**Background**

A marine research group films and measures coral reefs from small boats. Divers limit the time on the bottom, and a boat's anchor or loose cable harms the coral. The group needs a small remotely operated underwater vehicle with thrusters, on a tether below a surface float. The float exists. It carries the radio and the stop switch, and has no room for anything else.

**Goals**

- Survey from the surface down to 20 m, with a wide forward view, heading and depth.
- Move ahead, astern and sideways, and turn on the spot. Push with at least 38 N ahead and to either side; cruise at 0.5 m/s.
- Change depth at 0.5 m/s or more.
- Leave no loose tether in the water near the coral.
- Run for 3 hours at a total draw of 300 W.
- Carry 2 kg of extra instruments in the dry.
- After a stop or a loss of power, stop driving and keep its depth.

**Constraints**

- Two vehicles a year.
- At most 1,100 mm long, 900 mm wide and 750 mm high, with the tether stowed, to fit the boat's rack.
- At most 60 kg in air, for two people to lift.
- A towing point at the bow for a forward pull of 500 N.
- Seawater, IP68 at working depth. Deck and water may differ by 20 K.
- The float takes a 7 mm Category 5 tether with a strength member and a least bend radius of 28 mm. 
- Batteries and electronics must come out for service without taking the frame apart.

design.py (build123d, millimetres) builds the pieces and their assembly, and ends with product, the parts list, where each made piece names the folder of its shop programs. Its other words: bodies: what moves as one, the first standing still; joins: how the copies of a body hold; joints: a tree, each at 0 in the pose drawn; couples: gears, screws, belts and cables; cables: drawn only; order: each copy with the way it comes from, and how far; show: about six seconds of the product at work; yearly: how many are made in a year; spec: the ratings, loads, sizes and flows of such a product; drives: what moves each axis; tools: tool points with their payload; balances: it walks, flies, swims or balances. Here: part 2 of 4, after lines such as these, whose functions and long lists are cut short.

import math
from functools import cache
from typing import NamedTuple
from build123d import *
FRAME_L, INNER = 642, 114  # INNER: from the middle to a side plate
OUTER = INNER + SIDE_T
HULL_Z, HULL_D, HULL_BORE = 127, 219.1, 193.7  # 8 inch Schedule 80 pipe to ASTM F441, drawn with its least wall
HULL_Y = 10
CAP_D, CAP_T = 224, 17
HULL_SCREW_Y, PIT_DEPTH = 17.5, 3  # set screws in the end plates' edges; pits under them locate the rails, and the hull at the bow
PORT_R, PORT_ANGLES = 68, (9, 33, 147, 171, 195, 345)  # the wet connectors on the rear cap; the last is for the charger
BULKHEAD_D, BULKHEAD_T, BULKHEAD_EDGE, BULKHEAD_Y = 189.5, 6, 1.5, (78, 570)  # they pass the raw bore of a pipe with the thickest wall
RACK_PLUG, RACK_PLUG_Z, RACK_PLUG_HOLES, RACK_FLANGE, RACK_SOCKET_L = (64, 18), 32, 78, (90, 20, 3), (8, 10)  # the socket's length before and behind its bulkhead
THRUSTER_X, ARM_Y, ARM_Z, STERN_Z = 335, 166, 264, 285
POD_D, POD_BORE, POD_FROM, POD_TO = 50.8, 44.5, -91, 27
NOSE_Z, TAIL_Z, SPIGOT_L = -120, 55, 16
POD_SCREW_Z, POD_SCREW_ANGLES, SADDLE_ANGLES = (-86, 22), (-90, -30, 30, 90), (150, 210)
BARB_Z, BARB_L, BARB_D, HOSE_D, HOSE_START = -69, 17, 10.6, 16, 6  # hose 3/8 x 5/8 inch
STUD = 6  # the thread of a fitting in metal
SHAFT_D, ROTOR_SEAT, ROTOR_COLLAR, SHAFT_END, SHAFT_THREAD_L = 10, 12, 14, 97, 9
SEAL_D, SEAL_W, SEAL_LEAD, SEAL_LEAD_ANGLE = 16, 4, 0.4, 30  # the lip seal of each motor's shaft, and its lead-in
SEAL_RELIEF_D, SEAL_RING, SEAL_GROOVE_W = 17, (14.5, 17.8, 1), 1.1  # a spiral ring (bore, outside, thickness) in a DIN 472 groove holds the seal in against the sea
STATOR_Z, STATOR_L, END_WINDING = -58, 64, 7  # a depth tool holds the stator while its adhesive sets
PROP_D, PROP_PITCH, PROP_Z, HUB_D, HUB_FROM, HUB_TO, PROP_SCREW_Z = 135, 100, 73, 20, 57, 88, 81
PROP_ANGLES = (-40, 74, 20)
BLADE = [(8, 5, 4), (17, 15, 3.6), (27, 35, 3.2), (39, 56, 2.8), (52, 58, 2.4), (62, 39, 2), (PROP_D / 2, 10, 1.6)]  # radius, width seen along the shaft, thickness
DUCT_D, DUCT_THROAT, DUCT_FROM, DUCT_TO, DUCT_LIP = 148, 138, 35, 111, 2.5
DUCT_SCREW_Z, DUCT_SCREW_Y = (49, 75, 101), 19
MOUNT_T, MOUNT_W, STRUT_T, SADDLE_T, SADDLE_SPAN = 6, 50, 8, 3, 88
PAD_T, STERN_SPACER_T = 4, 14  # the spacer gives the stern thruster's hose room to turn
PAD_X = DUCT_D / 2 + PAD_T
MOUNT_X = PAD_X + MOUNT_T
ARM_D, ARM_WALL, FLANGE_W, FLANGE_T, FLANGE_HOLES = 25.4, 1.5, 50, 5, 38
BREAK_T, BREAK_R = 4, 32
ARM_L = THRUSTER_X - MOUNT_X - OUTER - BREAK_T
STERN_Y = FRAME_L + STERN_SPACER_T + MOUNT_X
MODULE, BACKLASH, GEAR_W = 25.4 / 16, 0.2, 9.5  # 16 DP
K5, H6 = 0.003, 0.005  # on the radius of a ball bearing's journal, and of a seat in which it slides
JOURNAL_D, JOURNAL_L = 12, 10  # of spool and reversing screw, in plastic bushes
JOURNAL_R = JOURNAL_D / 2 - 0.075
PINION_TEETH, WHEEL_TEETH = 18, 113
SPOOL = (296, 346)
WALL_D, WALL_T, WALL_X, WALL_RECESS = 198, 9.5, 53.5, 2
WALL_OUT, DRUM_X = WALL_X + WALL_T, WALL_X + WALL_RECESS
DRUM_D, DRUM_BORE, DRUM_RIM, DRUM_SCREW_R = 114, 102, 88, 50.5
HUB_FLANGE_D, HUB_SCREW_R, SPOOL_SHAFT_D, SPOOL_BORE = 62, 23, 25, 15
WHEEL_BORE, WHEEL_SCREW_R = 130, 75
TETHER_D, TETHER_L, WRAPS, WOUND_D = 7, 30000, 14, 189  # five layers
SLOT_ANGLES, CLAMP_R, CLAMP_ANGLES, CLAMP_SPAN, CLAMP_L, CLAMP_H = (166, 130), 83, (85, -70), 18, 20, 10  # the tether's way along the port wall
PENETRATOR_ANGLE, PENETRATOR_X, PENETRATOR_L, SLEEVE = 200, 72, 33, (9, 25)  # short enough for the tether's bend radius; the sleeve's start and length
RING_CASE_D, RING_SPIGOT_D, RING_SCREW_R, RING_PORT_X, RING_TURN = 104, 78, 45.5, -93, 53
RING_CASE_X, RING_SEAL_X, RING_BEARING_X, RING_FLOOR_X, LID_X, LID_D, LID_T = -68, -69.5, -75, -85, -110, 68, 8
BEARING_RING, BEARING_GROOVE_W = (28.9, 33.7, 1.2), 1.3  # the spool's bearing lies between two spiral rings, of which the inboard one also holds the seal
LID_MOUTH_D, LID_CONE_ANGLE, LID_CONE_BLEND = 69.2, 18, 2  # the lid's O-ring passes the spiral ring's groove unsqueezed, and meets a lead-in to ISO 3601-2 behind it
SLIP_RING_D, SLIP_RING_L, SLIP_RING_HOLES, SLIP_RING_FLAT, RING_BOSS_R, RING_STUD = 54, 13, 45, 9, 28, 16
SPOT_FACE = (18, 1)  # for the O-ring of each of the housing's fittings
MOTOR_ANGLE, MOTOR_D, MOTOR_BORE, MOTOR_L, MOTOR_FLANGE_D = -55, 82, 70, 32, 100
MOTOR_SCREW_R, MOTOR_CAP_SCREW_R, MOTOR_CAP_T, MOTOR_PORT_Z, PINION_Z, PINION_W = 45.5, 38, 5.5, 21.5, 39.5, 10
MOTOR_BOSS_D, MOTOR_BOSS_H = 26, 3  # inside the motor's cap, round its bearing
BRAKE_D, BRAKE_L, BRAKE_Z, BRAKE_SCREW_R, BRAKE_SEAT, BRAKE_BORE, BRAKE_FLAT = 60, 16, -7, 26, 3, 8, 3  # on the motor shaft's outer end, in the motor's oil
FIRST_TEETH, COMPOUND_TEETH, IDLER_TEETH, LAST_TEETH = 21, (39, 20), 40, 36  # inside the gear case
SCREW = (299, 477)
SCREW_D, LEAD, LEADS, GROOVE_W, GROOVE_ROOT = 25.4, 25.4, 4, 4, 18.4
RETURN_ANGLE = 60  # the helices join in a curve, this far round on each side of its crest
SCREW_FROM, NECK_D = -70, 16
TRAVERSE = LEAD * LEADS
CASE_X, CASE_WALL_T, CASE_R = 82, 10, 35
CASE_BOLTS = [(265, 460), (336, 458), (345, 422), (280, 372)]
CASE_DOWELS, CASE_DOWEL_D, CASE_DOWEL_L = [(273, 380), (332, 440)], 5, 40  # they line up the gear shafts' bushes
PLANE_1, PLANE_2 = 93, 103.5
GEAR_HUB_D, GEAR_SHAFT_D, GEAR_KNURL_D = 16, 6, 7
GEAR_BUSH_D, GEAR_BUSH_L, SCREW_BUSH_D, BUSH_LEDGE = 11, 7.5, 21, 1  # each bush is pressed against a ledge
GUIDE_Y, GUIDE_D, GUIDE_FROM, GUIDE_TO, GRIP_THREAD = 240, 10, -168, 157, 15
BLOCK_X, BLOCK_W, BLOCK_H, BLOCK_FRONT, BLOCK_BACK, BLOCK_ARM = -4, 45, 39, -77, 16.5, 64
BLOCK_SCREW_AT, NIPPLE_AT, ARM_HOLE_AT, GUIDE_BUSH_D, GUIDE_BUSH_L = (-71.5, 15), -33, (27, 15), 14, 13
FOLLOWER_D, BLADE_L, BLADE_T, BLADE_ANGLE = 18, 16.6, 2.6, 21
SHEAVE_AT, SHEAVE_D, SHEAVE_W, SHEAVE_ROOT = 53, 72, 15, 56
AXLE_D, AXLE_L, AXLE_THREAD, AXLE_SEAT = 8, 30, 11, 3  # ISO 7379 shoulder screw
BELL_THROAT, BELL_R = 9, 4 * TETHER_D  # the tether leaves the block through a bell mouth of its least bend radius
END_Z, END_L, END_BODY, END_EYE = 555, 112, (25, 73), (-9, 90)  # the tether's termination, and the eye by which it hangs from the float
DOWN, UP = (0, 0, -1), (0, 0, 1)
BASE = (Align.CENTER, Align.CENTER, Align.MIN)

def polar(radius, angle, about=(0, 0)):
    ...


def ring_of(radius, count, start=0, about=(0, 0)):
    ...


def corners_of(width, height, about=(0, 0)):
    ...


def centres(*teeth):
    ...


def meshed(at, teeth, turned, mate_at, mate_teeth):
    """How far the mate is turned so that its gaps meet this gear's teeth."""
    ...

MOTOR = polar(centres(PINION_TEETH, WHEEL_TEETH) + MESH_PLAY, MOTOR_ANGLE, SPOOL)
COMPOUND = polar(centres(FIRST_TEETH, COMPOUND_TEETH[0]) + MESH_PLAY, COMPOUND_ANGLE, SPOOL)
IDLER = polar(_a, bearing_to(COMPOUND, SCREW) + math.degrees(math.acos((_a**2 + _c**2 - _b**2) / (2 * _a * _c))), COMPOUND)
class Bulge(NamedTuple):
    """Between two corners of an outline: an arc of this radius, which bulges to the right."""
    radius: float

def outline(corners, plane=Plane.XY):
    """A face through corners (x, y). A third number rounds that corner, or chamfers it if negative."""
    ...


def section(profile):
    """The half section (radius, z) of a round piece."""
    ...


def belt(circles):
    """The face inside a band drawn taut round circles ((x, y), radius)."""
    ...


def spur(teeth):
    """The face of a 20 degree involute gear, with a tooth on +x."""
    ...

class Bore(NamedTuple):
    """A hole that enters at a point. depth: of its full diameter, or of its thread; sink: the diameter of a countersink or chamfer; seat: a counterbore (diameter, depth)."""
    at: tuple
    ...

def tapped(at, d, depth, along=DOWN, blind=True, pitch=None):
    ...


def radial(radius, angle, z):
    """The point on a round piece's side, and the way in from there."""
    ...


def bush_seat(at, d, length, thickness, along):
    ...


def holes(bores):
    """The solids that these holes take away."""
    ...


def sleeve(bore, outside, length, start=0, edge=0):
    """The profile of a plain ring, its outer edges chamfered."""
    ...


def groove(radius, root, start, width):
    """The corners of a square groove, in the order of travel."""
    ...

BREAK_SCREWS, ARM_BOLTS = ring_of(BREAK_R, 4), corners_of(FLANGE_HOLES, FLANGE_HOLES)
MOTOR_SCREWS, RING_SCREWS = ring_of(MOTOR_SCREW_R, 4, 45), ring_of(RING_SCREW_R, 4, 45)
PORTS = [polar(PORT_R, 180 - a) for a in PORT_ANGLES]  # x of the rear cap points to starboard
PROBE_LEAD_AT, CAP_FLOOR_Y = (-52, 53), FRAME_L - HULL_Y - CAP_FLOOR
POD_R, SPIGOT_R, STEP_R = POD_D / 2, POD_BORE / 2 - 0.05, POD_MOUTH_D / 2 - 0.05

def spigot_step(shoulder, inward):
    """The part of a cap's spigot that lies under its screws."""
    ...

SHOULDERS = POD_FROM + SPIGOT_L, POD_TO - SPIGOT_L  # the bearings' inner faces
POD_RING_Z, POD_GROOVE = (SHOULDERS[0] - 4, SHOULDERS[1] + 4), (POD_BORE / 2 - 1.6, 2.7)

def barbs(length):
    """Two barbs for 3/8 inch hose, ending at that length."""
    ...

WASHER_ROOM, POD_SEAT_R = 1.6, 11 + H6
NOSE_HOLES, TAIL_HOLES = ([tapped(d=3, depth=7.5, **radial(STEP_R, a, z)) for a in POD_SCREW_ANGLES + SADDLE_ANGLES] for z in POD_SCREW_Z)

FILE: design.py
def seal_gland(seal, shoulder):
    """From a shaft seal's floor to its bearing's shoulder: bore, lead-in, the ring's groove, and the relief through which the seal goes in."""
    mouth = SEAL_D / 2 + SEAL_LEAD * math.tan(math.radians(SEAL_LEAD_ANGLE))
    return [(SEAL_D / 2, seal + SEAL_W), (SEAL_D / 2, seal), (mouth, seal - SEAL_LEAD),
            *groove(SEAL_RELIEF_D / 2, SEAL_RING[1] / 2, seal - SEAL_LEAD, -SEAL_GROOVE_W)[1:], (SEAL_RELIEF_D / 2, shoulder, -0.3)]


SEAL_Z = TAIL_Z - 7
TAIL_PROFILE = [(POD_SEAT_R, SHOULDERS[1], -0.4), (SPIGOT_R, SHOULDERS[1], -0.6),
                *groove(SPIGOT_R, POD_GROOVE[0], POD_RING_Z[1] - POD_GROOVE[1] / 2, POD_GROOVE[1]),
                *spigot_step(POD_TO, -1)[::-1], (POD_R, POD_TO, -0.3), (POD_R, POD_TO + 2), Bulge(36), (10, TAIL_Z), (5.5, TAIL_Z),
                (5.5, SEAL_Z + SEAL_W), *seal_gland(SEAL_Z, SHOULDERS[1] + 6), (POD_SEAT_R, SHOULDERS[1] + 6)]


def make_tail_cap():
    with BuildPart() as cap:
        revolve(section(TAIL_PROFILE), Axis.Z)
        add(holes(TAIL_HOLES), mode=Mode.SUBTRACT)
    return cap.part


SEAT_R = ROTOR_SEAT / 2 - 0.03  # leaves the rotor's bond line
FIT_R, LAND_R = SHAFT_D / 2 + K5, SHAFT_D / 2 - 0.005  # the bearing slides over the seal's land, and is pressed on its journal
ROTOR_Z, ROTOR_END = STATOR_Z + END_WINDING, STATOR_Z + STATOR_L - END_WINDING


def rotor_seat(start, collar, end):
    """A motor shaft between its bearings; the rotor is pushed against the collar."""
    return [(FIT_R, start), (SEAT_R, start, -0.3), (SEAT_R, collar), (ROTOR_COLLAR / 2, collar), (ROTOR_COLLAR / 2, end - 3, -0.3), (SEAT_R, end - 3),
            (SEAT_R, end, -0.3), (FIT_R, end)]


PROP_SHAFT_PROFILE = [(0, SHOULDERS[0] - 6), (FIT_R, SHOULDERS[0] - 6, -0.5), *rotor_seat(SHOULDERS[0], ROTOR_END, SHOULDERS[1]),
                      (FIT_R, SHOULDERS[1] + 6), (LAND_R, SHOULDERS[1] + 7),
                      (LAND_R, HUB_TO, -0.6), *groove(3, 2.3, HUB_TO, 2)[1:], (3, SHAFT_END, -0.6), (0, SHAFT_END)]
PROP_FLAT = (SHAFT_D / 2 - 1, 5)  # from the axis, and its length; its ends take the thrust if the set screw slips


def make_propeller_shaft():
    with BuildPart() as shaft:
        revolve(section(PROP_SHAFT_PROFILE), Axis.Z)
        with Locations((-SHAFT_D / 2 - PROP_FLAT[0], 0, PROP_SCREW_Z)):
            Box(SHAFT_D, SHAFT_D, PROP_FLAT[1], mode=Mode.SUBTRACT)
    return shaft.part


ANODE_L = 18
ANODE_AF, ANODE_FLATS_Z = 17, 6  # for a spanner
ANODE_PROFILE = [(0, 0), (HUB_D / 2, 0, -0.4), (HUB_D / 2, ANODE_L, 8), (0, ANODE_L)]
ANODE_HOLE = tapped((0, 0, 0), 6, SHAFT_THREAD_L + 2, UP)


def make_anode():
    with BuildPart() as anode:
        revolve(section(ANODE_PROFILE), Axis.Z)
        add(holes([ANODE_HOLE]), mode=Mode.SUBTRACT)
        with Locations((0, 0, ANODE_FLATS_Z)), GridLocations(ANODE_AF + HUB_D, 0, 2, 1):
            Box(HUB_D, HUB_D, ANODE_L, align=BASE, mode=Mode.SUBTRACT)
    return anode.part


def make_propeller():
    """Three left-handed blades of constant pitch."""
    with BuildPart() as blade:
        for radius, width, thickness in BLADE:
            slope = math.atan(PROP_PITCH / (2 * math.pi * radius))
            with BuildSketch(Plane((radius, 0, PROP_Z), x_dir=(0, 1, 0), z_dir=(1, 0, 0))):
                SlotOverall(width / math.cos(slope), thickness, rotation=-math.degrees(slope))
        loft()
    with BuildPart() as propeller:
        revolve(section(sleeve(SHAFT_D, HUB_D, HUB_TO - HUB_FROM, HUB_FROM, 0.5)), Axis.Z)
        with PolarLocations(0, 3):
            add(blade.part)
        add(holes([tapped(d=4, depth=6, blind=False, **radial(HUB_D / 2, 180, PROP_SCREW_Z))]), mode=Mode.SUBTRACT)
    return propeller.part


def make_thruster_stator():
    with BuildPart() as stator:  # stack, with an end winding on each side
        r, start, end = POD_BORE / 2 - 0.05, END_WINDING, STATOR_L - END_WINDING
        revolve(section([(13, 0, 2), (r - 2, 0, 2), (r - 2, start), (r, start), (r, end), (r - 2, end), (r - 2, STATOR_L, 2), (13, STATOR_L, 2),
                         (13, end), (12, end), (12, start), (13, start)]), Axis.Z)
    return stator.part


def make_fill_coupling(stud):
    with BuildPart() as coupling:
        revolve(section([(2, -stud), (4, -stud, -0.5), (4, 1), (6, 1), (6, 9), (7.5, 9), (7.5, 21, -0.6), (4.5, 21), (4.5, 14), (0, 14), (0, 8), (2, 8)]),
                Axis.Z)
        with BuildSketch():
            RegularPolygon(7, 6, major_radius=False)
            Circle(3, mode=Mode.SUBTRACT)
        extrude(amount=6)
        with Locations((0, 8, 16)):  # its latch
            Box(8, 3, 6)
    return coupling.part


def make_hose_barb(stud):
    with BuildPart() as barb:
        revolve(section([(2.75, -stud), (4, -stud, -0.4), (4, 1), (4.5, 1), *barbs(BARB_L), (2.75, BARB_L)]), Axis.Z)
        with BuildSketch():
            RegularPolygon(5.5, 6, major_radius=False)
            Circle(3.5, mode=Mode.SUBTRACT)
        extrude(amount=5)
    return barb.part


SADDLE_R = POD_R + SADDLE_T
SADDLE_HOLES = [Bore(d=3.4, depth=4, **radial(SADDLE_R, a, z)) for z in POD_SCREW_Z
                for a in SADDLE_ANGLES] + [Bore(d=14, depth=5, **radial(SADDLE_R, 180, BARB_Z))]


def make_saddle():
    with BuildPart() as saddle:
        revolve(outline(sleeve(POD_D, 2 * SADDLE_R, POD_TO - POD_FROM, POD_FROM), Plane.XZ.rotated((0, 0, 180 - SADDLE_SPAN / 2))), Axis.Z, SADDLE_SPAN)
        add(holes(SADDLE_HOLES), mode=Mode.SUBTRACT)
    return saddle.part


STRUT = [(-PAD_X, -22), (-SADDLE_R - 5, -44, 12), (-SADDLE_R - 3, -58), (-SADDLE_R, -58), (-SADDLE_R, 24), (-PAD_X, 24)]  # x and z of the thruster


def make_strut():
    with BuildPart() as strut:
        extrude(outline(STRUT), STRUT_T)
    return strut.part


MOUNT_OUTLINE = [(-MOUNT_W / 2, -FLANGE_W / 2, 3), (MOUNT_W / 2, -FLANGE_W / 2, 3), (MOUNT_W / 2, DUCT_TO + 3, 6), (-MOUNT_W / 2, DUCT_TO + 3, 6)]  # y and z of the thruster
DUCT_SCREWS = [(s * DUCT_SCREW_Y, z) for s in (-1, 1) for z in DUCT_SCREW_Z]
MOUNT_HOLES = [tapped((*p, MOUNT_T), 5, MOUNT_T, blind=False) for p in ARM_BOLTS] + [Bore((*p, MOUNT_T), 4.5, MOUNT_T) for p in DUCT_SCREWS]


def make_mount_flange():
    with BuildPart() as flange:
        extrude(outline(MOUNT_OUTLINE), MOUNT_T)
        add(holes(MOUNT_HOLES), mode=Mode.SUBTRACT)
    return flange.part


DUCT_HOLES = [Bore((-PAD_X, y, z), 3.3, PAD_T + 9.5, (1, 0, 0)) for y, z in DUCT_SCREWS]  # the screws form their own threads


def make_duct():
    outer, lip, throat = DUCT_D / 2, DUCT_D / 2 - DUCT_LIP, DUCT_THROAT / 2
    with BuildPart() as duct:
        with BuildSketch(Plane.XY.offset(DUCT_FROM + 3)):  # the pad for the mount
            with Locations((-outer - PAD_T, 0)):
                Rectangle(outer, MOUNT_W, align=(Align.MIN, Align.CENTER))
            Circle(outer - 1, mode=Mode.SUBTRACT)
        extrude(amount=DUCT_TO - DUCT_FROM - 6)
        revolve(section([(lip, DUCT_FROM, 1), (outer, DUCT_FROM, 1), (outer, DUCT_TO, 1), (lip, DUCT_TO, 1), (throat, DUCT_TO - 20, 60),
                         (throat, DUCT_FROM + 20, 60)]), Axis.Z)
        add(holes(DUCT_HOLES), mode=Mode.SUBTRACT)
    return duct.part


ARM_HOLES = [Bore(d=5, depth=2.5, **radial(ARM_D / 2, -90, z)) for z in (18, ARM_L - 18)]  # drains
ARM_ENDS = 3, ARM_L - 3  # it stands back in its flanges, for the weld bead


def make_arm_tube():
    with BuildPart() as tube:
        revolve(section(sleeve(ARM_D - 2 * ARM_WALL, ARM_D, ARM_ENDS[1] - ARM_ENDS[0], ARM_ENDS[0])), Axis.Z)
        add(holes(ARM_HOLES), mode=Mode.SUBTRACT)
    return tube.part


def flange_sketch(bore):
    with BuildSketch() as sketch:
        RectangleRounded(FLANGE_W, FLANGE_W, 4)
        with Locations(*ARM_BOLTS):
            Circle(2.75, mode=Mode.SUBTRACT)
        if bore:
            Circle(bore / 2, mode=Mode.SUBTRACT)
    return sketch.face()


def make_arm_flange():
    with BuildPart() as flange:
        extrude(flange_sketch(ARM_D + 0.2), FLANGE_T)
    return flange.part


def make_stern_spacer():
    with BuildPart() as spacer:
        extrude(flange_sketch(0), STERN_SPACER_T)
    return spacer.part


def make_breakaway_plate():
    with BuildPart() as plate:
        extrude(belt([(p, 6.5) for p in BREAK_SCREWS] + [(p, 7.5) for p in ARM_BOLTS]), BREAK_T)
        with Locations(*BREAK_SCREWS, *ARM_BOLTS):
            Hole(2.75)
    return plate.part


# ================================================================ winch motor, with z inboard from the starboard plate
def lid_seat(wall, floor, lid):
    """The outer end of an oil-filled housing: its spigot in the starboard plate, and the room that a lid and a spiral ring close."""
    end = lid - LID_T - 6
    cone = (LID_MOUTH_D - LID_D) / 2 / math.tan(math.radians(LID_CONE_ANGLE))
    return [(LID_D / 2 - 2, floor), (LID_D / 2 - 2, lid), (LID_D / 2, lid), (LID_D / 2, lid - LID_T + cone, LID_CONE_BLEND),
            *groove(LID_MOUTH_D / 2, 35.5, lid - LID_T, -1.3), (LID_MOUTH_D / 2, end, -0.8), (RING_SPIGOT_D / 2, end, -0.8), (RING_SPIGOT_D / 2, wall)]


MOTOR_SEAT, MOTOR_BEARINGS, MOTOR_STACK = MOTOR_L - 6, (-3, MOTOR_L - 6 - MOTOR_BOSS_H), (4, 13)
MOTOR_SEAT_R, MOTOR_FLOOR, MOTOR_WASHER_Z = 9.5 + H6, MOTOR_BEARINGS[0] + 5, MOTOR_BEARINGS[0] - WASHER_ROOM
BRAKE_LID_Z = BRAKE_Z - BRAKE_L - 1
MOTOR_HOUSING_PROFILE = [(7, BRAKE_Z), *lid_seat(0, BRAKE_Z, BRAKE_LID_Z), (MOTOR_FLANGE_D / 2, 0, -0.5), (MOTOR_FLANGE_D / 2, 6, -0.5), (MOTOR_D / 2, 6),
                         (MOTOR_D / 2, MOTOR_L, -0.3), (MOTOR_BORE / 2, MOTOR_L, -0.6), (MOTOR_BORE / 2, MOTOR_STACK[0]), (32, MOTOR_STACK[0]),
                         (32, MOTOR_FLOOR), (MOTOR_SEAT_R, MOTOR_FLOOR, -0.4), (MOTOR_SEAT_R, MOTOR_WASHER_Z), (7, MOTOR_WASHER_Z)]
MOTOR_CAP_SCREWS, MOTOR_PORTS = ring_of(MOTOR_CAP_SCREW_R, 6, 30), (60, 0)  # barb, fill coupling
BRAKE_SCREWS, BRAKE_LEAD_AT = ring_of(BRAKE_SCREW_R, 3, 60), polar(BRAKE_SCREW_R, 120)
MOTOR_HOUSING_HOLES = [*[tapped((*p, 0), 4, 6, UP, False) for p in MOTOR_SCREWS], *[tapped((*p, MOTOR_L), 3, 8) for p in MOTOR_CAP_SCREWS],
                       *[tapped(d=8, depth=7, blind=False, pitch=1, **radial(MOTOR_D / 2, a, MOTOR_PORT_Z)) for a in MOTOR_PORTS]]
BRAKE_HOLES = [*[tapped((*p, BRAKE_Z), 3, MOTOR_FLOOR - BRAKE_Z, UP, False) for p in BRAKE_SCREWS],
               Bore((*BRAKE_LEAD_AT, BRAKE_Z), 4, MOTOR_FLOOR - BRAKE_Z, UP)]


def make_motor_housing():
    with BuildPart() as housing:
        revolve(section(MOTOR_HOUSING_PROFILE), Axis.Z)
        add(holes(MOTOR_HOUSING_HOLES + BRAKE_HOLES), mode=Mode.SUBTRACT)
    return housing.part


def make_winch_stator():
    with BuildPart() as stator:
        revolve(section(sleeve(42, MOTOR_BORE - 0.1, MOTOR_STACK[1])), Axis.Z)
        with Locations(BRAKE_LEAD_AT):  # the gap between two coils, through which the brake's lead runs
            Hole(1.5)
    return stator.part


def make_brake_body():
    """Magnet, springs and plates; z = 0 is the face by which it is mounted."""
    with BuildPart() as body:
        revolve(section([(9, -BRAKE_L), (BRAKE_D / 2, -BRAKE_L, -0.5), (BRAKE_D / 2, 0, -0.5), *groove(9, 21, 0, -5)[1:]]), Axis.Z)
        add(holes([Bore((*p, -BRAKE_L), 3.4, BRAKE_L, UP, seat=(6.2, BRAKE_SEAT)) for p in BRAKE_SCREWS]), mode=Mode.SUBTRACT)
    return body.part


def keyed_ring(profile, bore, flat):
    """A round piece whose bore has a flat toward x."""
    with BuildPart() as ring:
        revolve(section(profile), Axis.Z)
        with BuildSketch():
            Circle(bore / 2)
            split(bisect_by=Plane.YZ.offset(flat), keep=Keep.BOTTOM)
        extrude(amount=max(abs(c[1]) for c in profile), both=True, mode=Mode.SUBTRACT)
    return ring.part


def make_brake_disc():
    return keyed_ring([(0, -12), (8, -12), (8, -4.9), (20.5, -4.9), (20.5, -2), (0, -2)], BRAKE_BORE, BRAKE_FLAT + 0.02)


MOTOR_FACE, MOTOR_SPIGOT_R, MOTOR_SEAL_Z = MOTOR_L + MOTOR_CAP_T, MOTOR_BORE / 2 - 0.05, MOTOR_SEAT + 5
MOTOR_CAP_PROFILE = [(MOTOR_SEAT_R, MOTOR_BEARINGS[1], -0.4), (MOTOR_BOSS_D / 2, MOTOR_BEARINGS[1], -0.5), (MOTOR_BOSS_D / 2, MOTOR_SEAT),
                     (MOTOR_SPIGOT_R, MOTOR_SEAT, -0.5),
                     *groove(MOTOR_SPIGOT_R, MOTOR_BORE / 2 - 1.6, MOTOR_SEAT + 1.9, 2.7), (MOTOR_SPIGOT_R, MOTOR_L), (MOTOR_D / 2, MOTOR_L),
                     (MOTOR_D / 2, MOTOR_FACE, -0.3), (5.5, MOTOR_FACE), (5.5, MOTOR_SEAL_Z + SEAL_W), *seal_gland(MOTOR_SEAL_Z, MOTOR_BEARINGS[1] + 5),
                     (MOTOR_SEAT_R, MOTOR_BEARINGS[1] + 5)]
MOTOR_CAP_HOLES = [Bore((*p, MOTOR_FACE), 3.2, MOTOR_CAP_T) for p in MOTOR_CAP_SCREWS]


def make_motor_cap():
    with BuildPart() as cap:
        revolve(section(MOTOR_CAP_PROFILE), Axis.Z)
        add(holes(MOTOR_CAP_HOLES), mode=Mode.SUBTRACT)
    return cap.part


MOTOR_SHAFT_END, PINION_BORE, KEY = PINION_Z + PINION_W - 0.3, 8, (2, 2, 6)  # DIN 6885 key
STUB_END, STUB_R = BRAKE_Z - 13, BRAKE_BORE / 2 - 0.015
MOTOR_SHAFT_PROFILE = [(0, STUB_END), (STUB_R, STUB_END, -0.5), (STUB_R, MOTOR_BEARINGS[0] - 0.5), (FIT_R, MOTOR_BEARINGS[0] - 0.5, -0.5),
                       *rotor_seat(MOTOR_FLOOR, sum(MOTOR_STACK), MOTOR_BEARINGS[1]), (FIT_R, MOTOR_BEARINGS[1] + 5), (LAND_R, MOTOR_BEARINGS[1] + 5.4),
                       (LAND_R, PINION_Z, -0.3), (PINION_BORE / 2 - 0.015, PINION_Z), (PINION_BORE / 2 - 0.015, MOTOR_SHAFT_END, -0.4),
                       (0, MOTOR_SHAFT_END)]
BRAKE_FLAT_L = 12
MOTOR_SHAFT_HOLE, KEY_FLOOR, KEY_Z = tapped((0, 0, MOTOR_SHAFT_END), 3, 8), PINION_BORE / 2 - 1.2, PINION_Z + PINION_W / 2


def make_motor_shaft():
    with BuildPart() as shaft:
        revolve(section(MOTOR_SHAFT_PROFILE), Axis.Z)
        add(holes([MOTOR_SHAFT_HOLE]), mode=Mode.SUBTRACT)
        with BuildSketch(Plane.YZ.offset(KEY_FLOOR)), Locations((0, KEY_Z)):
            SlotOverall(KEY[2], KEY[0], rotation=90)
        extrude(amount=KEY[1], mode=Mode.SUBTRACT)
        with Locations((BRAKE_FLAT + BRAKE_BORE / 2, 0, STUB_END)):
            Box(BRAKE_BORE, BRAKE_BORE, BRAKE_FLAT_L, align=BASE, mode=Mode.SUBTRACT)
    return shaft.part


def make_key():
    with BuildPart() as key:
        with BuildSketch(Plane.YZ):
            SlotOverall(KEY[2], KEY[0], rotation=90)
        extrude(amount=KEY[1])
    return key.part


KEYWAY_TO = PINION_BORE / 2 + 1


def make_pinion():
    with BuildPart() as pinion:
        extrude(spur(PINION_TEETH), PINION_W)
        revolve(section([(0, 0), (PINION_BORE / 2 + 0.4, 0), (PINION_BORE / 2, 0.4), (PINION_BORE / 2, PINION_W), (0, PINION_W)]), Axis.Z, mode=Mode.SUBTRACT)
        Box(KEYWAY_TO, KEY[0], PINION_W, align=(Align.MIN, Align.CENTER, Align.MIN), mode=Mode.SUBTRACT)
    return pinion.part


# ================================================================ spool
WHEEL_SCREWS, DRUM_SCREWS, HUB_SCREWS = ring_of(WHEEL_SCREW_R, 12), ring_of(DRUM_SCREW_R, 6, 50), ring_of(HUB_SCREW_R, 4, 45)
WHEEL_HOLES = [Bore((*p, 0), 4.5, GEAR_W, UP, sink=9.2) for p in WHEEL_SCREWS]


def make_spool_gear():
    with BuildPart() as gear:
        extrude(spur(WHEEL_TEETH), GEAR_W)
        revolve(section([(0, 0), (WHEEL_BORE / 2, 0), (WHEEL_BORE / 2, GEAR_W - 0.5), (WHEEL_BORE / 2 + 0.5, GEAR_W), (0, GEAR_W)]), Axis.Z, mode=Mode.SUBTRACT)
        add(holes(WHEEL_HOLES), mode=Mode.SUBTRACT)
    return gear.part


DRUM_END = [(DRUM_BORE / 2, -DRUM_X + 20), (DRUM_RIM / 2, -DRUM_X + 20), (DRUM_RIM / 2, -DRUM_X, -0.5), (DRUM_D / 2, -DRUM_X, -0.5)]
DRUM_PROFILE = DRUM_END + [(c[0], -c[1], *c[2:]) for c in DRUM_END[::-1]]
DRUM_HOLES = [tapped((*p, s * DRUM_X), 5, 14, (0, 0, -s)) for s in (-1, 1) for p in DRUM_SCREWS]


def make_drum():
    with BuildPart() as drum:
        revolve(section(DRUM_PROFILE), Axis.Z)
        add(holes(DRUM_HOLES), mode=Mode.SUBTRACT)
    return drum.part


def wall_profile(side):
    """A spool wall, recessed for the drum; the starboard one has a spigot for the gear."""
    bore, recess = SPOOL_SHAFT_D / 2, DRUM_D / 2 + 0.1
    spigot = [(WHEEL_BORE / 2 - 0.05, WALL_OUT), (WHEEL_BORE / 2 - 0.05, WALL_OUT + 1.5, -0.4), (bore, WALL_OUT + 1.5)] if side < 0 else [(bore, WALL_OUT)]
    return [(c[0], side * c[1], *c[2:]) for c in [(bore, DRUM_X, -0.6), (recess, DRUM_X), (recess, WALL_X), (WALL_D / 2, WALL_X, 2),
                                                  (WALL_D / 2, WALL_OUT, -0.8), *spigot]]


def wall_holes(side):
    face, way = side * (WALL_OUT + 1.5 * (side < 0)), (0, 0, -side)
    depth = abs(face) - WALL_X
    return [Bore((*p, face), 5.5, depth, way) for p in DRUM_SCREWS] + [Bore((*p, face), 4.5, depth, way) for p in HUB_SCREWS]


CLAMP_SCREWS = [polar(CLAMP_R + s * CLAMP_SPAN / 2, a) for a in CLAMP_ANGLES for s in (-1, 1)]
SLOT_ENDS, SLOT_W = [polar(DRUM_D / 2 + 7, SLOT_ANGLES[0]), polar(DRUM_D / 2 + 16, SLOT_ANGLES[1])], 10
PORT_WALL_HOLES = wall_holes(1) + [Bore((*p, WALL_OUT), 10, WALL_T) for p in ring_of(37.5, 4)] + [tapped((*p, WALL_OUT), 4, WALL_T, blind=False)
    for p in CLAMP_SCREWS]
STARBOARD_WALL_HOLES = wall_holes(-1) + [tapped((*p, -WALL_OUT), 4, WALL_T, UP, False) for p in WHEEL_SCREWS]


def make_port_wall():
    with BuildPart() as wall:
        revolve(section(wall_profile(1)), Axis.Z)
        add(holes(PORT_WALL_HOLES), mode=Mode.SUBTRACT)
        extrude(belt([(p, SLOT_W / 2) for p in SLOT_ENDS]), WALL_OUT, mode=Mode.SUBTRACT)
    return wall.part


def make_starboard_wall():
    with BuildPart() as wall:
        revolve(section(wall_profile(-1)), Axis.Z)
        add(holes(STARBOARD_WALL_HOLES), mode=Mode.SUBTRACT)
    return wall.part


SLIP_RING_X = RING_FLOOR_X - SLIP_RING_L
SPOOL_END, PILOT_R, FIRST_BORE, HUB_FLANGE_T = SLIP_RING_X - 3, SPOOL_SHAFT_D / 2 - 0.05, 16, 9
SPOOL_BORE_END = PENETRATOR_X + 6
SPOOL_SHAFT_PROFILE = [(SPOOL_BORE / 2, SPOOL_END, -0.5), (9.98, SPOOL_END, -0.3), *groove(9.98, 9.5, SLIP_RING_X - 1.3, 1.3),  # DIN 471
                       (9.98, RING_BEARING_X - 8), (10.005, RING_BEARING_X - 7),
                       (10.005, RING_BEARING_X), (11, RING_BEARING_X, -0.3), (11, RING_CASE_X + 2),
                       (PILOT_R, RING_CASE_X + 2, -0.5), (PILOT_R, -DRUM_X),
                       (HUB_FLANGE_D / 2, -DRUM_X, -0.5), *groove(HUB_FLANGE_D / 2, SPOOL_SHAFT_D / 2, HUB_FLANGE_T - DRUM_X, 2 * (DRUM_X - HUB_FLANGE_T)),
                       (HUB_FLANGE_D / 2, DRUM_X, -0.5),
                       (PILOT_R, DRUM_X), (PILOT_R, PLANE_1, -0.5), (FIRST_BORE / 2 - 0.02, PLANE_1), (FIRST_BORE / 2 - 0.02, INNER - 0.5, -0.8),
                       (JOURNAL_R, INNER - 0.5), (JOURNAL_R, INNER + JOURNAL_L, -1), (0, INNER + JOURNAL_L),
                       (0, SPOOL_BORE_END + 2.7), (SPOOL_BORE / 2, SPOOL_BORE_END)]
SPOOL_SHAFT_HOLES = [*[tapped((*p, s * DRUM_X), 4, HUB_FLANGE_T, (0, 0, -s), False) for s in (-1, 1) for p in HUB_SCREWS],
                     tapped(d=10, depth=7.5, blind=False, pitch=1, **radial(PILOT_R, PENETRATOR_ANGLE, PENETRATOR_X))]
FIRST_SCREW_X, FIRST_FLAT = PLANE_1 + GEAR_W + 5, FIRST_BORE / 2 - 1


def make_spool_shaft():
    with BuildPart() as shaft:
        revolve(section(SPOOL_SHAFT_PROFILE), Axis.Z)
        add(holes(SPOOL_SHAFT_HOLES), mode=Mode.SUBTRACT)
        with Locations((FIRST_FLAT + FIRST_BORE / 2, 0, FIRST_SCREW_X)):
            Box(FIRST_BORE, FIRST_BORE, 6, mode=Mode.SUBTRACT)
        with Locations((SLIP_RING_FLAT + SPOOL_BORE / 2, 0, SPOOL_END)):  # drives the slip ring
            Box(SPOOL_BORE, SPOOL_BORE, RING_FLOOR_X - SPOOL_END, align=BASE, mode=Mode.SUBTRACT)
    return shaft.part

def make_penetrator():
    """The tether's jacket goes to the floor of the cup, where its strength member is splayed and each core is stripped and potted."""
    with BuildPart() as penetrator:
        revolve(section([(0, -STUD), (5, -STUD, -0.5), (5, 1), (BARB_D / 2, 1), (BARB_D / 2, PENETRATOR_L, -0.5), (0, PENETRATOR_L)]), Axis.Z)
        extrude(hexagon(13), 5)
        add(holes([Bore((0, 0, PENETRATOR_L), 5, PENETRATOR_L + STUD, seat=(TETHER_D + 1, PENETRATOR_L - 5))]), mode=Mode.SUBTRACT)
    return penetrator.part


CLAMP_OUTLINE = [(*p, 2) for p in corners_of(CLAMP_SPAN + 10, CLAMP_L)]
CLAMP_HOLES = [Bore((s * CLAMP_SPAN / 2, 0, 0), 4.5, CLAMP_H, UP) for s in (-1, 1)]
CLAMP_GROOVE = (TETHER_D + 1, TETHER_D - 0.8)  # pinches the jacket; the wraps left on the drum take the pull, and behind them the penetrator


def make_tether_clamp():
    with BuildPart() as clamp:
        extrude(outline(CLAMP_OUTLINE), CLAMP_H)
        Box(CLAMP_GROOVE[0], CLAMP_L, CLAMP_GROOVE[1], align=BASE, mode=Mode.SUBTRACT)
        add(holes(CLAMP_HOLES), mode=Mode.SUBTRACT)
    return clamp.part


def make_wound_tether():
    # The layers on the drum, each wrap as a ring
    pitch, crest = 2 * WALL_X / WRAPS, WOUND_D / 2 - 2.6
    wraps = [c for k in range(WRAPS) for c in ((crest, k * pitch - WALL_X), Bulge(pitch / 2 + 0.3))]
    with BuildPart() as coil:
        revolve(section([(DRUM_D / 2, -WALL_X), *wraps, (crest, WALL_X), (DRUM_D / 2, WALL_X)]), Axis.Z)
    return coil.part


CLIP_X = RING_BEARING_X - 7
RING_CASE_PROFILE = [*lid_seat(-INNER, RING_FLOOR_X, LID_X), (RING_CASE_D / 2, -INNER, -0.5),
                     (RING_CASE_D / 2, RING_BEARING_X, -1), (RING_BOSS_R, RING_BEARING_X), (RING_BOSS_R, RING_CASE_X, -1),
                     (12, RING_CASE_X), (12, RING_SEAL_X), (15, RING_SEAL_X), (15, RING_BEARING_X + BEARING_RING[2], -0.3),
                     *groove(16, BEARING_RING[1] / 2, RING_BEARING_X + BEARING_RING[2], -BEARING_GROOVE_W)[1:],
                     *groove(16, BEARING_RING[1] / 2, CLIP_X, -BEARING_GROOVE_W), (16, RING_FLOOR_X, -0.4)]  # the grooves are to DIN 472
SLIP_RING_SCREWS, RING_PORTS, RING_PORT_R = ring_of(SLIP_RING_HOLES / 2, 2, 45), (0, 90), RING_CASE_D / 2 - SPOT_FACE[1]  # barb, fill coupling
SPOT_FACES = [Bore(d=SPOT_FACE[0], depth=SPOT_FACE[1], floor=True, **radial(RING_CASE_D / 2, a, RING_PORT_X)) for a in RING_PORTS]
RING_CASE_HOLES = [*[tapped((*p, -INNER), 5, 14, UP) for p in RING_SCREWS], *[tapped((*p, RING_FLOOR_X), 3, 9, UP) for p in SLIP_RING_SCREWS],
                   *[tapped(d=8, depth=20, blind=False, pitch=1, **radial(RING_PORT_R, a, RING_PORT_X)) for a in RING_PORTS]]


def make_slip_ring_housing():
    with BuildPart() as housing:
        revolve(section(RING_CASE_PROFILE), Axis.Z)
        add(holes(SPOT_FACES), mode=Mode.SUBTRACT)
        add(holes(RING_CASE_HOLES), mode=Mode.SUBTRACT)
    return housing.part


LID_R = LID_D / 2 - 0.05
LID_PROFILE = [(0, -LID_T), (LID_R, -LID_T, -0.3), *groove(LID_R, LID_D / 2 - 1.6, -LID_T / 2 - 1.35, 2.7), (LID_R, 0, -0.6), (0, 0)]
LID_HOLE = tapped((0, 0, -LID_T), 3, 4, UP)  # to draw it out


def make_slip_ring_lid():
    with BuildPart() as lid:
        revolve(section(LID_PROFILE), Axis.Z)
        add(holes([LID_HOLE]), mode=Mode.SUBTRACT)
    return lid.part


def make_slip_ring_stator():
    with BuildPart() as stator:
        revolve(section(sleeve(30.6, SLIP_RING_D, SLIP_RING_L, edge=0.5)), Axis.Z)
        with Locations(*SLIP_RING_SCREWS):
            Hole(1.7)
    return stator.part


ROTOR_SOCKET_R = 12.4


def make_slip_ring_rotor():
    with BuildPart() as rotor:
        add(keyed_ring(sleeve(0, 30, SLIP_RING_L), 20, SLIP_RING_FLAT + 0.02))
        with Locations((ROTOR_SOCKET_R, 0)):  # the keyed socket for the plug on the tether's cores
            Box(3, 4.5, 4, align=BASE, mode=Mode.SUBTRACT)
    return rotor.part


def make_retaining_ring(bore, outside, thickness, eccentric=0):
    """A circlip's section tapers from its back to its gap; a spiral ring's is even."""
    with BuildPart() as ring:
        with BuildSketch():
            with Locations((-eccentric, 0)):
                Circle(outside / 2)
            Circle(bore / 2, mode=Mode.SUBTRACT)
            Rectangle(outside, outside / 5, align=(Align.MIN, Align.CENTER), mode=Mode.SUBTRACT)
        extrude(amount=thickness)
    return ring.part


# ================================================================ level wind
SCREW_TO = CASE_X - 0.5
SCREW_PROFILE = [(0, -INNER - JOURNAL_L), (JOURNAL_R, -INNER - JOURNAL_L, -0.6), (JOURNAL_R, 0.5 - INNER), (NECK_D / 2, 0.5 - INNER, -0.4),
                 (NECK_D / 2, SCREW_FROM), (SCREW_D / 2, SCREW_FROM, -0.8),
                 (SCREW_D / 2, SCREW_TO, -0.5), (JOURNAL_R, SCREW_TO), (JOURNAL_R, INNER + JOURNAL_L, -0.6), (0, INNER + JOURNAL_L)]
LAST_SCREW_X, LAST_FLAT = PLANE_2 - 5, JOURNAL_D / 2 - 1


def groove_z(angle):
    """Where the endless groove lies, that many degrees on from the crest of its starboard return."""
    run = abs((angle + 360 * LEADS) % (720 * LEADS) - 360 * LEADS)
    eased = lambda a: (a**2 + RETURN_ANGLE**2) / (2 * RETURN_ANGLE) if a < RETURN_ANGLE else a
    return LEAD / 360 * (eased(run) if run < 180 * LEADS else 360 * LEADS - eased(360 * LEADS - run)) - TRAVERSE / 2


def groove_section(angle, deeper):
    profile = sleeve(GROOVE_ROOT - 2 * deeper, SCREW_D + 1 + deeper, GROOVE_W, groove_z(angle) - GROOVE_W / 2)
    return section(profile).rotate(Axis.Z, angle)


def make_reversing_screw():
    run = (360 * LEADS - 2 * RETURN_ANGLE) / LEADS
    with BuildPart() as screw:
        revolve(section(SCREW_PROFILE), Axis.Z)
        for hand, deeper in ((1, 0), (-1, 0.02)):
            for start in [hand * (RETURN_ANGLE + k * run) for k in range(LEADS)]:
                helix = Edge.make_helix(LEAD, LEAD * run / 360, SCREW_D / 2, (0, 0, groove_z(start)), lefthand=hand < 0).rotate(Axis.Z, start)
                sweep(groove_section(start, deeper), helix, is_frenet=True, mode=Mode.SUBTRACT, clean=False)
        for crest in (0, 360 * LEADS):
            loft([groove_section(crest + a, 0.01) for a in range(-RETURN_ANGLE, RETURN_ANGLE + 1, 10)], mode=Mode.SUBTRACT, clean=False)
        with Locations((LAST_FLAT + JOURNAL_D / 2, 0, LAST_SCREW_X)):
            Box(JOURNAL_D, JOURNAL_D, 6, mode=Mode.SUBTRACT)
    return screw.part


def make_train_gear(teeth, bore, hub=0, screw_angle=0):
    """A stock polyurethane gear on z = 0; hub: the side on which its hub, with a set screw, lies."""
    with BuildPart() as gear:
        extrude(spur(teeth), GEAR_W)
        if hub:
            revolve(section(sleeve(0, 26, 10, GEAR_W if hub > 0 else -10)), Axis.Z)
            add(holes([tapped(d=4, depth=9, blind=False, **radial(13, screw_angle, GEAR_W + 5 if hub > 0 else -5))]), mode=Mode.SUBTRACT)
        Hole(bore / 2)
    return gear.part


HUB_ENDS, HUB_R = (CASE_X + CASE_WALL_T + 0.3, INNER - 0.3), GEAR_HUB_D / 2 - 0.05
HUB_TOP = [(11, PLANE_2), (HUB_R, PLANE_2), (HUB_R, HUB_ENDS[1], -0.5), (GEAR_KNURL_D / 2, HUB_ENDS[1])]
COMPOUND_HUB_PROFILE = [(GEAR_KNURL_D / 2, HUB_ENDS[0]), (HUB_R, HUB_ENDS[0], -0.5), (HUB_R, PLANE_1 + GEAR_W), (11, PLANE_1 + GEAR_W), *HUB_TOP]
IDLER_HUB_PROFILE = [(GEAR_KNURL_D / 2, HUB_ENDS[0]), (11, HUB_ENDS[0], -0.5), *HUB_TOP]
RUN_R, PRESS_R = GEAR_SHAFT_D / 2 - 0.05, GEAR_KNURL_D / 2 + 0.02  # the middle is knurled
GEAR_SHAFT_PROFILE = [(0, CASE_X), (RUN_R, CASE_X, -0.4), (RUN_R, HUB_ENDS[0]), (PRESS_R, HUB_ENDS[0] + 1), (PRESS_R, HUB_ENDS[1] - 1), (RUN_R, HUB_ENDS[1]),
                      (RUN_R, INNER + CASE_WALL_T, -0.4), (0, INNER + CASE_WALL_T)]
GEAR_BUSH_PROFILE = sleeve(GEAR_SHAFT_D, GEAR_BUSH_D + 0.08, GEAR_BUSH_L, edge=0.3)
SCREW_BUSH_PROFILE = sleeve(JOURNAL_D, SCREW_BUSH_D + 0.08, JOURNAL_L, edge=0.5)
GUIDE_BUSH_PROFILE = sleeve(GUIDE_D + 0.1, GUIDE_BUSH_D, GUIDE_BUSH_L, edge=0.4)
GUIDE_PROFILE = sleeve(0, GUIDE_D, GUIDE_TO - GUIDE_FROM, GUIDE_FROM, 0.6)


def turned(profile):
    with BuildPart() as piece:
        revolve(section(profile), Axis.Z)
    return piece.part


def make_compound_hub():
    return turned(COMPOUND_HUB_PROFILE)


def make_idler_hub():
    return turned(IDLER_HUB_PROFILE)


def make_gear_shaft():
    return turned(GEAR_SHAFT_PROFILE)


def make_gear_bush():
    return turned(GEAR_BUSH_PROFILE)


def make_screw_bush():
    return turned(SCREW_BUSH_PROFILE)


def make_guide_bush():
    return turned(GUIDE_BUSH_PROFILE)


def make_guide_rod():
    return turned(GUIDE_PROFILE)


def make_rod_grip():
    with BuildPart() as grip:
        revolve(section([(GUIDE_D / 2, -GRIP_THREAD), (8, -GRIP_THREAD, -0.8), (8, 0), (10.5, 0), (10.5, 13, 3), (GUIDE_D / 2, 13)]), Axis.Z)
    return grip.part


def gear_room(teeth):
    return centres(teeth + 2) + 1.5


def case_sketch(spacer):
    """The gear case's outline; it is open below, where the spool's gear reaches in."""
    rim = [(SCREW, CASE_R), (IDLER, gear_room(IDLER_TEETH) + 4), (COMPOUND, gear_room(COMPOUND_TEETH[0]) + 4), *[(p, 8) for p in CASE_BOLTS]]
    with BuildSketch() as sketch:
        add(belt(rim))
        for centre, teeth in [(SPOOL, FIRST_TEETH)] + [(SCREW, LAST_TEETH), (IDLER, IDLER_TEETH), (COMPOUND, COMPOUND_TEETH[0])] * spacer:
            with Locations(centre):
                Circle(gear_room(teeth), mode=Mode.SUBTRACT)
    return sketch.face()


SPACER_T = INNER - CASE_X - CASE_WALL_T
CASE_SPACER_HOLES = [Bore((*p, SPACER_T), d, SPACER_T) for d, spots in ((5.5, CASE_BOLTS), (CASE_DOWEL_D + 0.2, CASE_DOWELS)) for p in spots]
CASE_WALL_HOLES = [*[tapped((*p, CASE_WALL_T), 5, CASE_WALL_T, blind=False) for p in CASE_BOLTS],
                   *[bush_seat((*p, CASE_WALL_T), GEAR_BUSH_D, GEAR_BUSH_L, CASE_WALL_T, DOWN) for p in (COMPOUND, IDLER)],
                   *[Bore((*p, CASE_WALL_T), CASE_DOWEL_D - 0.05, CASE_WALL_T) for p in CASE_DOWELS], Bore((*SCREW, CASE_WALL_T), JOURNAL_D + 1, CASE_WALL_T)]


def make_case_spacer():
    with BuildPart() as spacer:
        extrude(case_sketch(True), SPACER_T)
        add(holes(CASE_SPACER_HOLES), mode=Mode.SUBTRACT)
    return spacer.part


def make_case_wall():
    with BuildPart() as wall:
        extrude(case_sketch(False), CASE_WALL_T)
        add(holes(CASE_WALL_HOLES), mode=Mode.SUBTRACT)
    return wall.part


# The guide block lies about the screw's axis: x aft, y up, z to port.
GUIDE_AT, ARM_FACE, SLIT_W = GUIDE_Y - SCREW[0], SHEAVE_W / 2 + 0.5, 1
BLOCK_OUTLINE = [(BLOCK_FRONT, -BLOCK_H / 2, 1), (BLOCK_ARM, -BLOCK_H / 2, 6), (BLOCK_ARM, BLOCK_H / 2, 6), (BLOCK_FRONT, BLOCK_H / 2, 1)]
BLOCK_SCREWS = [(BLOCK_SCREW_AT[0], BLOCK_H / 2, s * BLOCK_SCREW_AT[1]) for s in (-1, 1)]
AXLE_SHOULDER = ARM_FACE + AXLE_SEAT
BLOCK_BORES = [Bore((0, 0, -BLOCK_W / 2), SCREW_D + 0.6, BLOCK_W, UP), Bore((GUIDE_AT, 0, -BLOCK_W / 2), GUIDE_BUSH_D, BLOCK_W, UP),
               Bore((SHEAVE_AT, 0, -BLOCK_W / 2), AXLE_D, BLOCK_W / 2 + AXLE_SHOULDER, UP, seat=(14, BLOCK_W / 2 + AXLE_SHOULDER - AXLE_L + 0.3), floor=True)]
AXLE_HOLE = tapped((SHEAVE_AT, 0, BLOCK_W / 2), 6, BLOCK_W / 2 - AXLE_SHOULDER, blind=False)
TETHER_AT = SHEAVE_AT - (SHEAVE_ROOT + TETHER_D) / 2 - 0.2
BELL_ANGLE = math.degrees(math.asin(BLOCK_H / 2 / BELL_R))
FOLLOWER_BORE = Bore((BLOCK_FRONT, 0, 0), FOLLOWER_D, -BLOCK_FRONT - 6, (1, 0, 0))
BLOCK_TOP_HOLES = [*[Bore(p, 3.4, BLOCK_H / 2, (0, -1, 0), seat=(6, 4)) for p in BLOCK_SCREWS],
                   *[tapped((p[0], 0, p[2]), 3, 12, (0, -1, 0)) for p in BLOCK_SCREWS],
                   tapped((NIPPLE_AT, BLOCK_H / 2, 0), 6, 12, (0, -1, 0), False), Bore((ARM_HOLE_AT[0], BLOCK_H / 2, ARM_HOLE_AT[1]), 3, 6, (0, -1, 0), True)]


def make_guide_block():
    with BuildPart() as block:
        extrude(outline(BLOCK_OUTLINE), BLOCK_W / 2, both=True)
        with Locations((BLOCK_BACK, 0, 0)):  # the fork for the sheave
            Box(BLOCK_ARM, BLOCK_H, 2 * ARM_FACE, align=(Align.MIN, Align.CENTER, Align.CENTER), mode=Mode.SUBTRACT)
        lip = polar(BELL_R, 175 - BELL_ANGLE, (TETHER_AT + BELL_THROAT / 2 + BELL_R, 0))
        bell = outline([(TETHER_AT, 0), (TETHER_AT + BELL_THROAT / 2, 0), Bulge(-BELL_R), lip, (TETHER_AT, lip[1])])
        revolve(bell, Axis((TETHER_AT, 0, 0), (0, 1, 0)), mode=Mode.SUBTRACT)
        with Locations((BLOCK_FRONT, 0, 0)):  # the slit that clamps the rod's bushes
            Box(GUIDE_AT - BLOCK_FRONT, SLIT_W, BLOCK_W, align=(Align.MIN, Align.CENTER, Align.CENTER), mode=Mode.SUBTRACT)
        for bore in (*BLOCK_BORES, AXLE_HOLE, FOLLOWER_BORE, *BLOCK_TOP_HOLES):
            add(holes([bore]), mode=Mode.SUBTRACT)
    return block.part


# The follower's z points at the screw's axis, which is its origin.
FOLLOWER_FACE, BLADE_END, BLADE_HOLLOW, BLADE_ROOT = -SCREW_D / 2 - 0.2, -6.5, 12, -GROOVE_ROOT / 2 - 0.3
FOLLOWER_BACK, FOLLOWER_R = GUIDE_AT + GUIDE_D / 2 + 0.5, FOLLOWER_D / 2 - 0.075  # the guide rod traps it, and it swivels in its bore
FOLLOWER_PROFILE = [(0, FOLLOWER_BACK), (FOLLOWER_R, FOLLOWER_BACK, -0.6), (FOLLOWER_R, BLADE_END), (0, BLADE_END)]
BLADE_OUTLINE = [(*p, BLADE_T / 2) for p in corners_of(BLADE_L, BLADE_T)]  # its parallel flanks bridge the crossings


def make_follower():
    with BuildPart() as follower:
        revolve(section(FOLLOWER_PROFILE), Axis.Z)
        split(bisect_by=Plane.XY.offset(FOLLOWER_FACE), keep=Keep.BOTTOM)
        extrude(outline(BLADE_OUTLINE, Plane.XY.offset(FOLLOWER_FACE)), BLADE_END - FOLLOWER_FACE)
        with Locations((0, 0, BLADE_ROOT + BLADE_HOLLOW)):
            Cylinder(BLADE_HOLLOW, FOLLOWER_D, rotation=(90, 0, 0), mode=Mode.SUBTRACT)
    return follower.part


SHEAVE_GROOVE_R = 4
SHEAVE_PROFILE = [(AXLE_D / 2 + 0.05, -SHEAVE_W / 2), (SHEAVE_D / 2, -SHEAVE_W / 2, -0.6), (SHEAVE_D / 2, -SHEAVE_GROOVE_R),
                  (SHEAVE_ROOT / 2 + SHEAVE_GROOVE_R, -SHEAVE_GROOVE_R), Bulge(-SHEAVE_GROOVE_R), (SHEAVE_ROOT / 2, 0), Bulge(-SHEAVE_GROOVE_R),
                  (SHEAVE_ROOT / 2 + SHEAVE_GROOVE_R, SHEAVE_GROOVE_R), (SHEAVE_D / 2, SHEAVE_GROOVE_R), (SHEAVE_D / 2, SHEAVE_W / 2, -0.6),
                  (AXLE_D / 2 + 0.05, SHEAVE_W / 2)]


def make_sheave():
    return turned(SHEAVE_PROFILE)


def make_shoulder_screw():
    with BuildPart() as screw:  # ISO 7379; z = 0 is the shoulder's end
        revolve(section([(0, -AXLE_THREAD), (3, -AXLE_THREAD, -0.5), (3, 0), (AXLE_D / 2, 0), (AXLE_D / 2, AXLE_L), (6.5, AXLE_L), (6.5, AXLE_L + 5.5, -0.6),
                         (0, AXLE_L + 5.5)]), Axis.Z)
        extrude(hexagon(4, AXLE_L + 5.5), -3, mode=Mode.SUBTRACT)
    return screw.part


def make_grease_nipple():
    with BuildPart() as nipple:
        revolve(section([(0, -10), (3, -10, -0.4), (3, 1), (2, 1), (2, 5), (3, 6.5), (3, 8, 1), (1.5, 9.5), (0, 9.5)]), Axis.Z)
        extrude(hexagon(7), 3)
    return nipple.part


def make_termination():
    radius, top = END_BODY[0] / 2, END_BODY[1]
    with BuildPart() as termination:
        revolve(section([(TETHER_D / 2, 0), (radius, 0, 8), (radius, top, 5), (7, top), (7, END_L, 2), (TETHER_D / 2, END_L)]), Axis.Z)
        with Locations((END_EYE[0], 0, END_EYE[1])):  # the eye, on the end of the strength member
            Torus(6, 1.5, rotation=(0, 90, 0))
            with Locations((0, 0, -6)):
                Cylinder(1.2, END_EYE[1] - top, align=(Align.CENTER, Align.CENTER, Align.MAX))
    return termination.part


# ================================================================ standard parts
def hexagon(across, z=0):
    return outline(ring_of(across / math.sqrt(3), 6), Plane.XY.offset(z))


def shank(d, length):
    return [(0, -length), (d / 2, -length, -min(0.12 * d, 0.6))]


def make_button_screw(d, length):
    head, height, key = {3: (5.7, 1.65, 2), 4: (7.6, 2.2, 2.5), 5: (9.5, 2.75, 3), 8: (14, 4.4, 5)}[d]
    with BuildPart() as screw:
        revolve(section([*shank(d, length), (d / 2, 0), (head / 2, 0), (head / 2, 0.15 * height), Bulge(0.55 * head), (0.25 * head, height), (0, height)]),
                Axis.Z)
        extrude(hexagon(key, height), -0.6 * height, mode=Mode.SUBTRACT)
    return screw.part


def make_socket_screw(d, length):
    head, key = {3: (5.5, 2.5), 4: (7, 3), 5: (8.5, 4)}[d]
    with BuildPart() as screw:
        revolve(section([*shank(d, length), (d / 2, 0), (head / 2, 0), (head / 2, d, -0.1 * d), (0, d)]), Axis.Z)
        extrude(hexagon(key, d), -0.55 * d, mode=Mode.SUBTRACT)
    return screw.part


def make_countersunk_screw(d, length):
    with BuildPart() as screw:
        revolve(section([*shank(d, length), (d / 2, -0.62 * d), (1.12 * d, 0), (0, 0)]), Axis.Z)
        extrude(hexagon({3: 2, 4: 2.5}[d]), -0.44 * d, mode=Mode.SUBTRACT)
    return screw.part


def make_tapping_screw(d, length):
    with BuildPart() as screw:
        revolve(section([(0, -length), (0.4, -length), (d / 2, 0.8 * d - length), (d / 2, 0), (4, 0), (4, 3.5, 1.8), (0, 3.5)]), Axis.Z)
        extrude(hexagon(2.5, 3.5), -2, mode=Mode.SUBTRACT)
    return screw.part


def make_set_screw(d, length):
    with BuildPart() as screw:
        revolve(section([*shank(d, length), (d / 2, 0), (0, 0)]), Axis.Z)
        extrude(hexagon(d / 2), -0.39 * length, mode=Mode.SUBTRACT)
    return screw.part


def make_lock_nut(d):
    across, height, overall = {4: (7, 3.2, 5), 5: (8, 4.7, 6.2), 6: (10, 5.2, 7)}[d]
    with BuildPart() as nut:
        extrude(hexagon(across), height)
        revolve(section([(0, height), (0.47 * across, height), (0.4 * across, overall), (0, overall)]), Axis.Z)
        Hole(d / 2)
    return nut.part


def make_dowel(d, length):
    return turned(sleeve(0, d, length, edge=0.1 * d))


def make_ring(bore, outside, length):
    return turned(sleeve(bore, outside, length))


def make_bearing(bore, outside, width):
    """Inner and outer ring; the outer one carries the row of balls, as a bead in the inner one's raceway."""
    land, mid, ball = bore / 2 + 0.16 * (outside - bore), width / 2, 0.25 * width
    inner = [*sleeve(bore, 2 * land, width)[:2], (land, mid - ball), Bulge(-1.4 * ball), (land, mid + ball), *sleeve(bore, 2 * land, width)[2:]]
    outer = [*sleeve(2 * land + 0.6, outside, width, edge=0.3), (land + 0.3, mid + ball), (land + 0.02, mid + ball), Bulge(1.4 * ball),
             (land + 0.02, mid - ball), (land + 0.3, mid - ball)]
    return turned(inner), turned(outer)


def make_o_ring(bore, cord):
    with BuildPart() as ring:
        Torus((bore + cord) / 2, cord / 2)
    return ring.part


def make_lip_seal(bore, outside, width):
    outside += 0.09  # its press fit
    return turned([(bore / 2 + 0.6, 0), (bore / 2 - 0.01, 0.6), (bore / 2 + 0.6, 1.6), (bore / 2 + 0.6, width), (outside / 2, width, -0.3), (outside / 2, 0),
                   (outside / 2 - 0.8, 0), (outside / 2 - 0.8, width - 1.5), (bore / 2 + 1.2, width - 1.5), (bore / 2 + 1.2, 0)][::-1])


# ================================================================ places
def across(x, spot, turn=0):
    """On a crosswise axis through spot (y, z), with its own z to port."""
    return Plane.YZ.location * Location((*spot, x), (0, 0, turn))


def outboard(side, x, spot):
    """On a crosswise axis at x from the middle, with its own z outward and y up."""
    return Plane((side * x, *spot), x_dir=(0, side, 0), z_dir=(side, 0, 0)).location


def forward(y, x=0, z=0):
    return Plane((x, y, z), x_dir=(1, 0, 0), z_dir=(0, -1, 0)).location


def aft(y, x=0, z=0):
    return Plane((x, y, z), x_dir=(-1, 0, 0), z_dir=(0, 1, 0)).location


def out_of(radius, angle, z):
    """On a round piece's side, with its own z outward."""
    return Plane((*polar(radius, angle), z), x_dir=UP, z_dir=(*polar(1, angle), 0)).location


FLIP, SIDES = Rot(180, 0, 0), (1, -1)
THRUSTERS = [Plane((THRUSTER_X, ARM_Y, ARM_Z), (1, 0, 0), (0, 1, 0)).location, Plane((-THRUSTER_X, ARM_Y, ARM_Z), (-1, 0, 0), (0, 1, 0)).location,
             Plane((0, STERN_Y, STERN_Z), (0, 1, 0), (1, 0, 0)).location]
PROPELLERS = [t * Rot(0, 0, a) for t, a in zip(THRUSTERS, PROP_ANGLES)]
MOUNTS = [t * Plane.YZ.offset(-MOUNT_X).location for t in THRUSTERS]
ARMS = [outboard(s, OUTER, (ARM_Y, ARM_Z)) for s in SIDES]
FRONT_CAP, REAR_CAP = forward(HULL_Y, 0, HULL_Z), aft(FRAME_L - HULL_Y, 0, HULL_Z)
CONNECTORS = [REAR_CAP * Location((*p, CAP_T), (0, 0, 180 - a)) for p, a in zip(PORTS, PORT_ANGLES)]
PIT_SCREW = 16 - 0.66  # from a pit's depth to the end of the set screw, whose tip bears on the drill's cone
HULL_SCREWS = [outboard(s, HULL_D / 2 + end, (y, HULL_Z)) for s in SIDES
               for y, end in ((HULL_SCREW_Y, PIT_SCREW - PIT_DEPTH), (FRAME_L - HULL_SCREW_Y, 16))]  # the stern pair only steadies the tube, which grows under it
ON_SOCKET, ON_PLUG = aft(BULKHEAD_Y[1] + BULKHEAD_T, 0, HULL_Z + RACK_PLUG_Z), forward(CAP_FLOOR_Y, 0, HULL_Z + RACK_PLUG_Z)
CAMERA = forward(BULKHEAD_Y[0], 0, HULL_Z)
ON_SPOOL, ON_MOTOR, ON_BLOCK = across(0, SPOOL), across(-INNER, MOTOR), across(BLOCK_X, SCREW)
ON_RING_CASE, ON_BRAKE = across(0, SPOOL, RING_TURN), ON_MOTOR * Pos(0, 0, BRAKE_Z)
LIDS = [ON_SPOOL * Pos(0, 0, LID_X), ON_MOTOR * Pos(0, 0, BRAKE_LID_Z)]
SHAFT_SEALS = [*[t * Pos(0, 0, SEAL_Z) for t in THRUSTERS], ON_MOTOR * Pos(0, 0, MOTOR_SEAL_Z)]
PINION = ON_MOTOR * Rot(0, 0, meshed(SPOOL, WHEEL_TEETH, 0, MOTOR, PINION_TEETH))
COMPOUND_TURN = meshed(SPOOL, FIRST_TEETH, 0, COMPOUND, COMPOUND_TEETH[0])
IDLER_TURN = meshed(COMPOUND, COMPOUND_TEETH[1], COMPOUND_TURN, IDLER, IDLER_TEETH)
LAST_TURN = meshed(IDLER, IDLER_TEETH, IDLER_TURN, SCREW, LAST_TEETH)
SCREW_TURN = 180 - 360 * (BLOCK_X + TRAVERSE / 2) / LEAD  # the right-hand groove meets the follower
ON_SCREW = across(0, SCREW, SCREW_TURN)
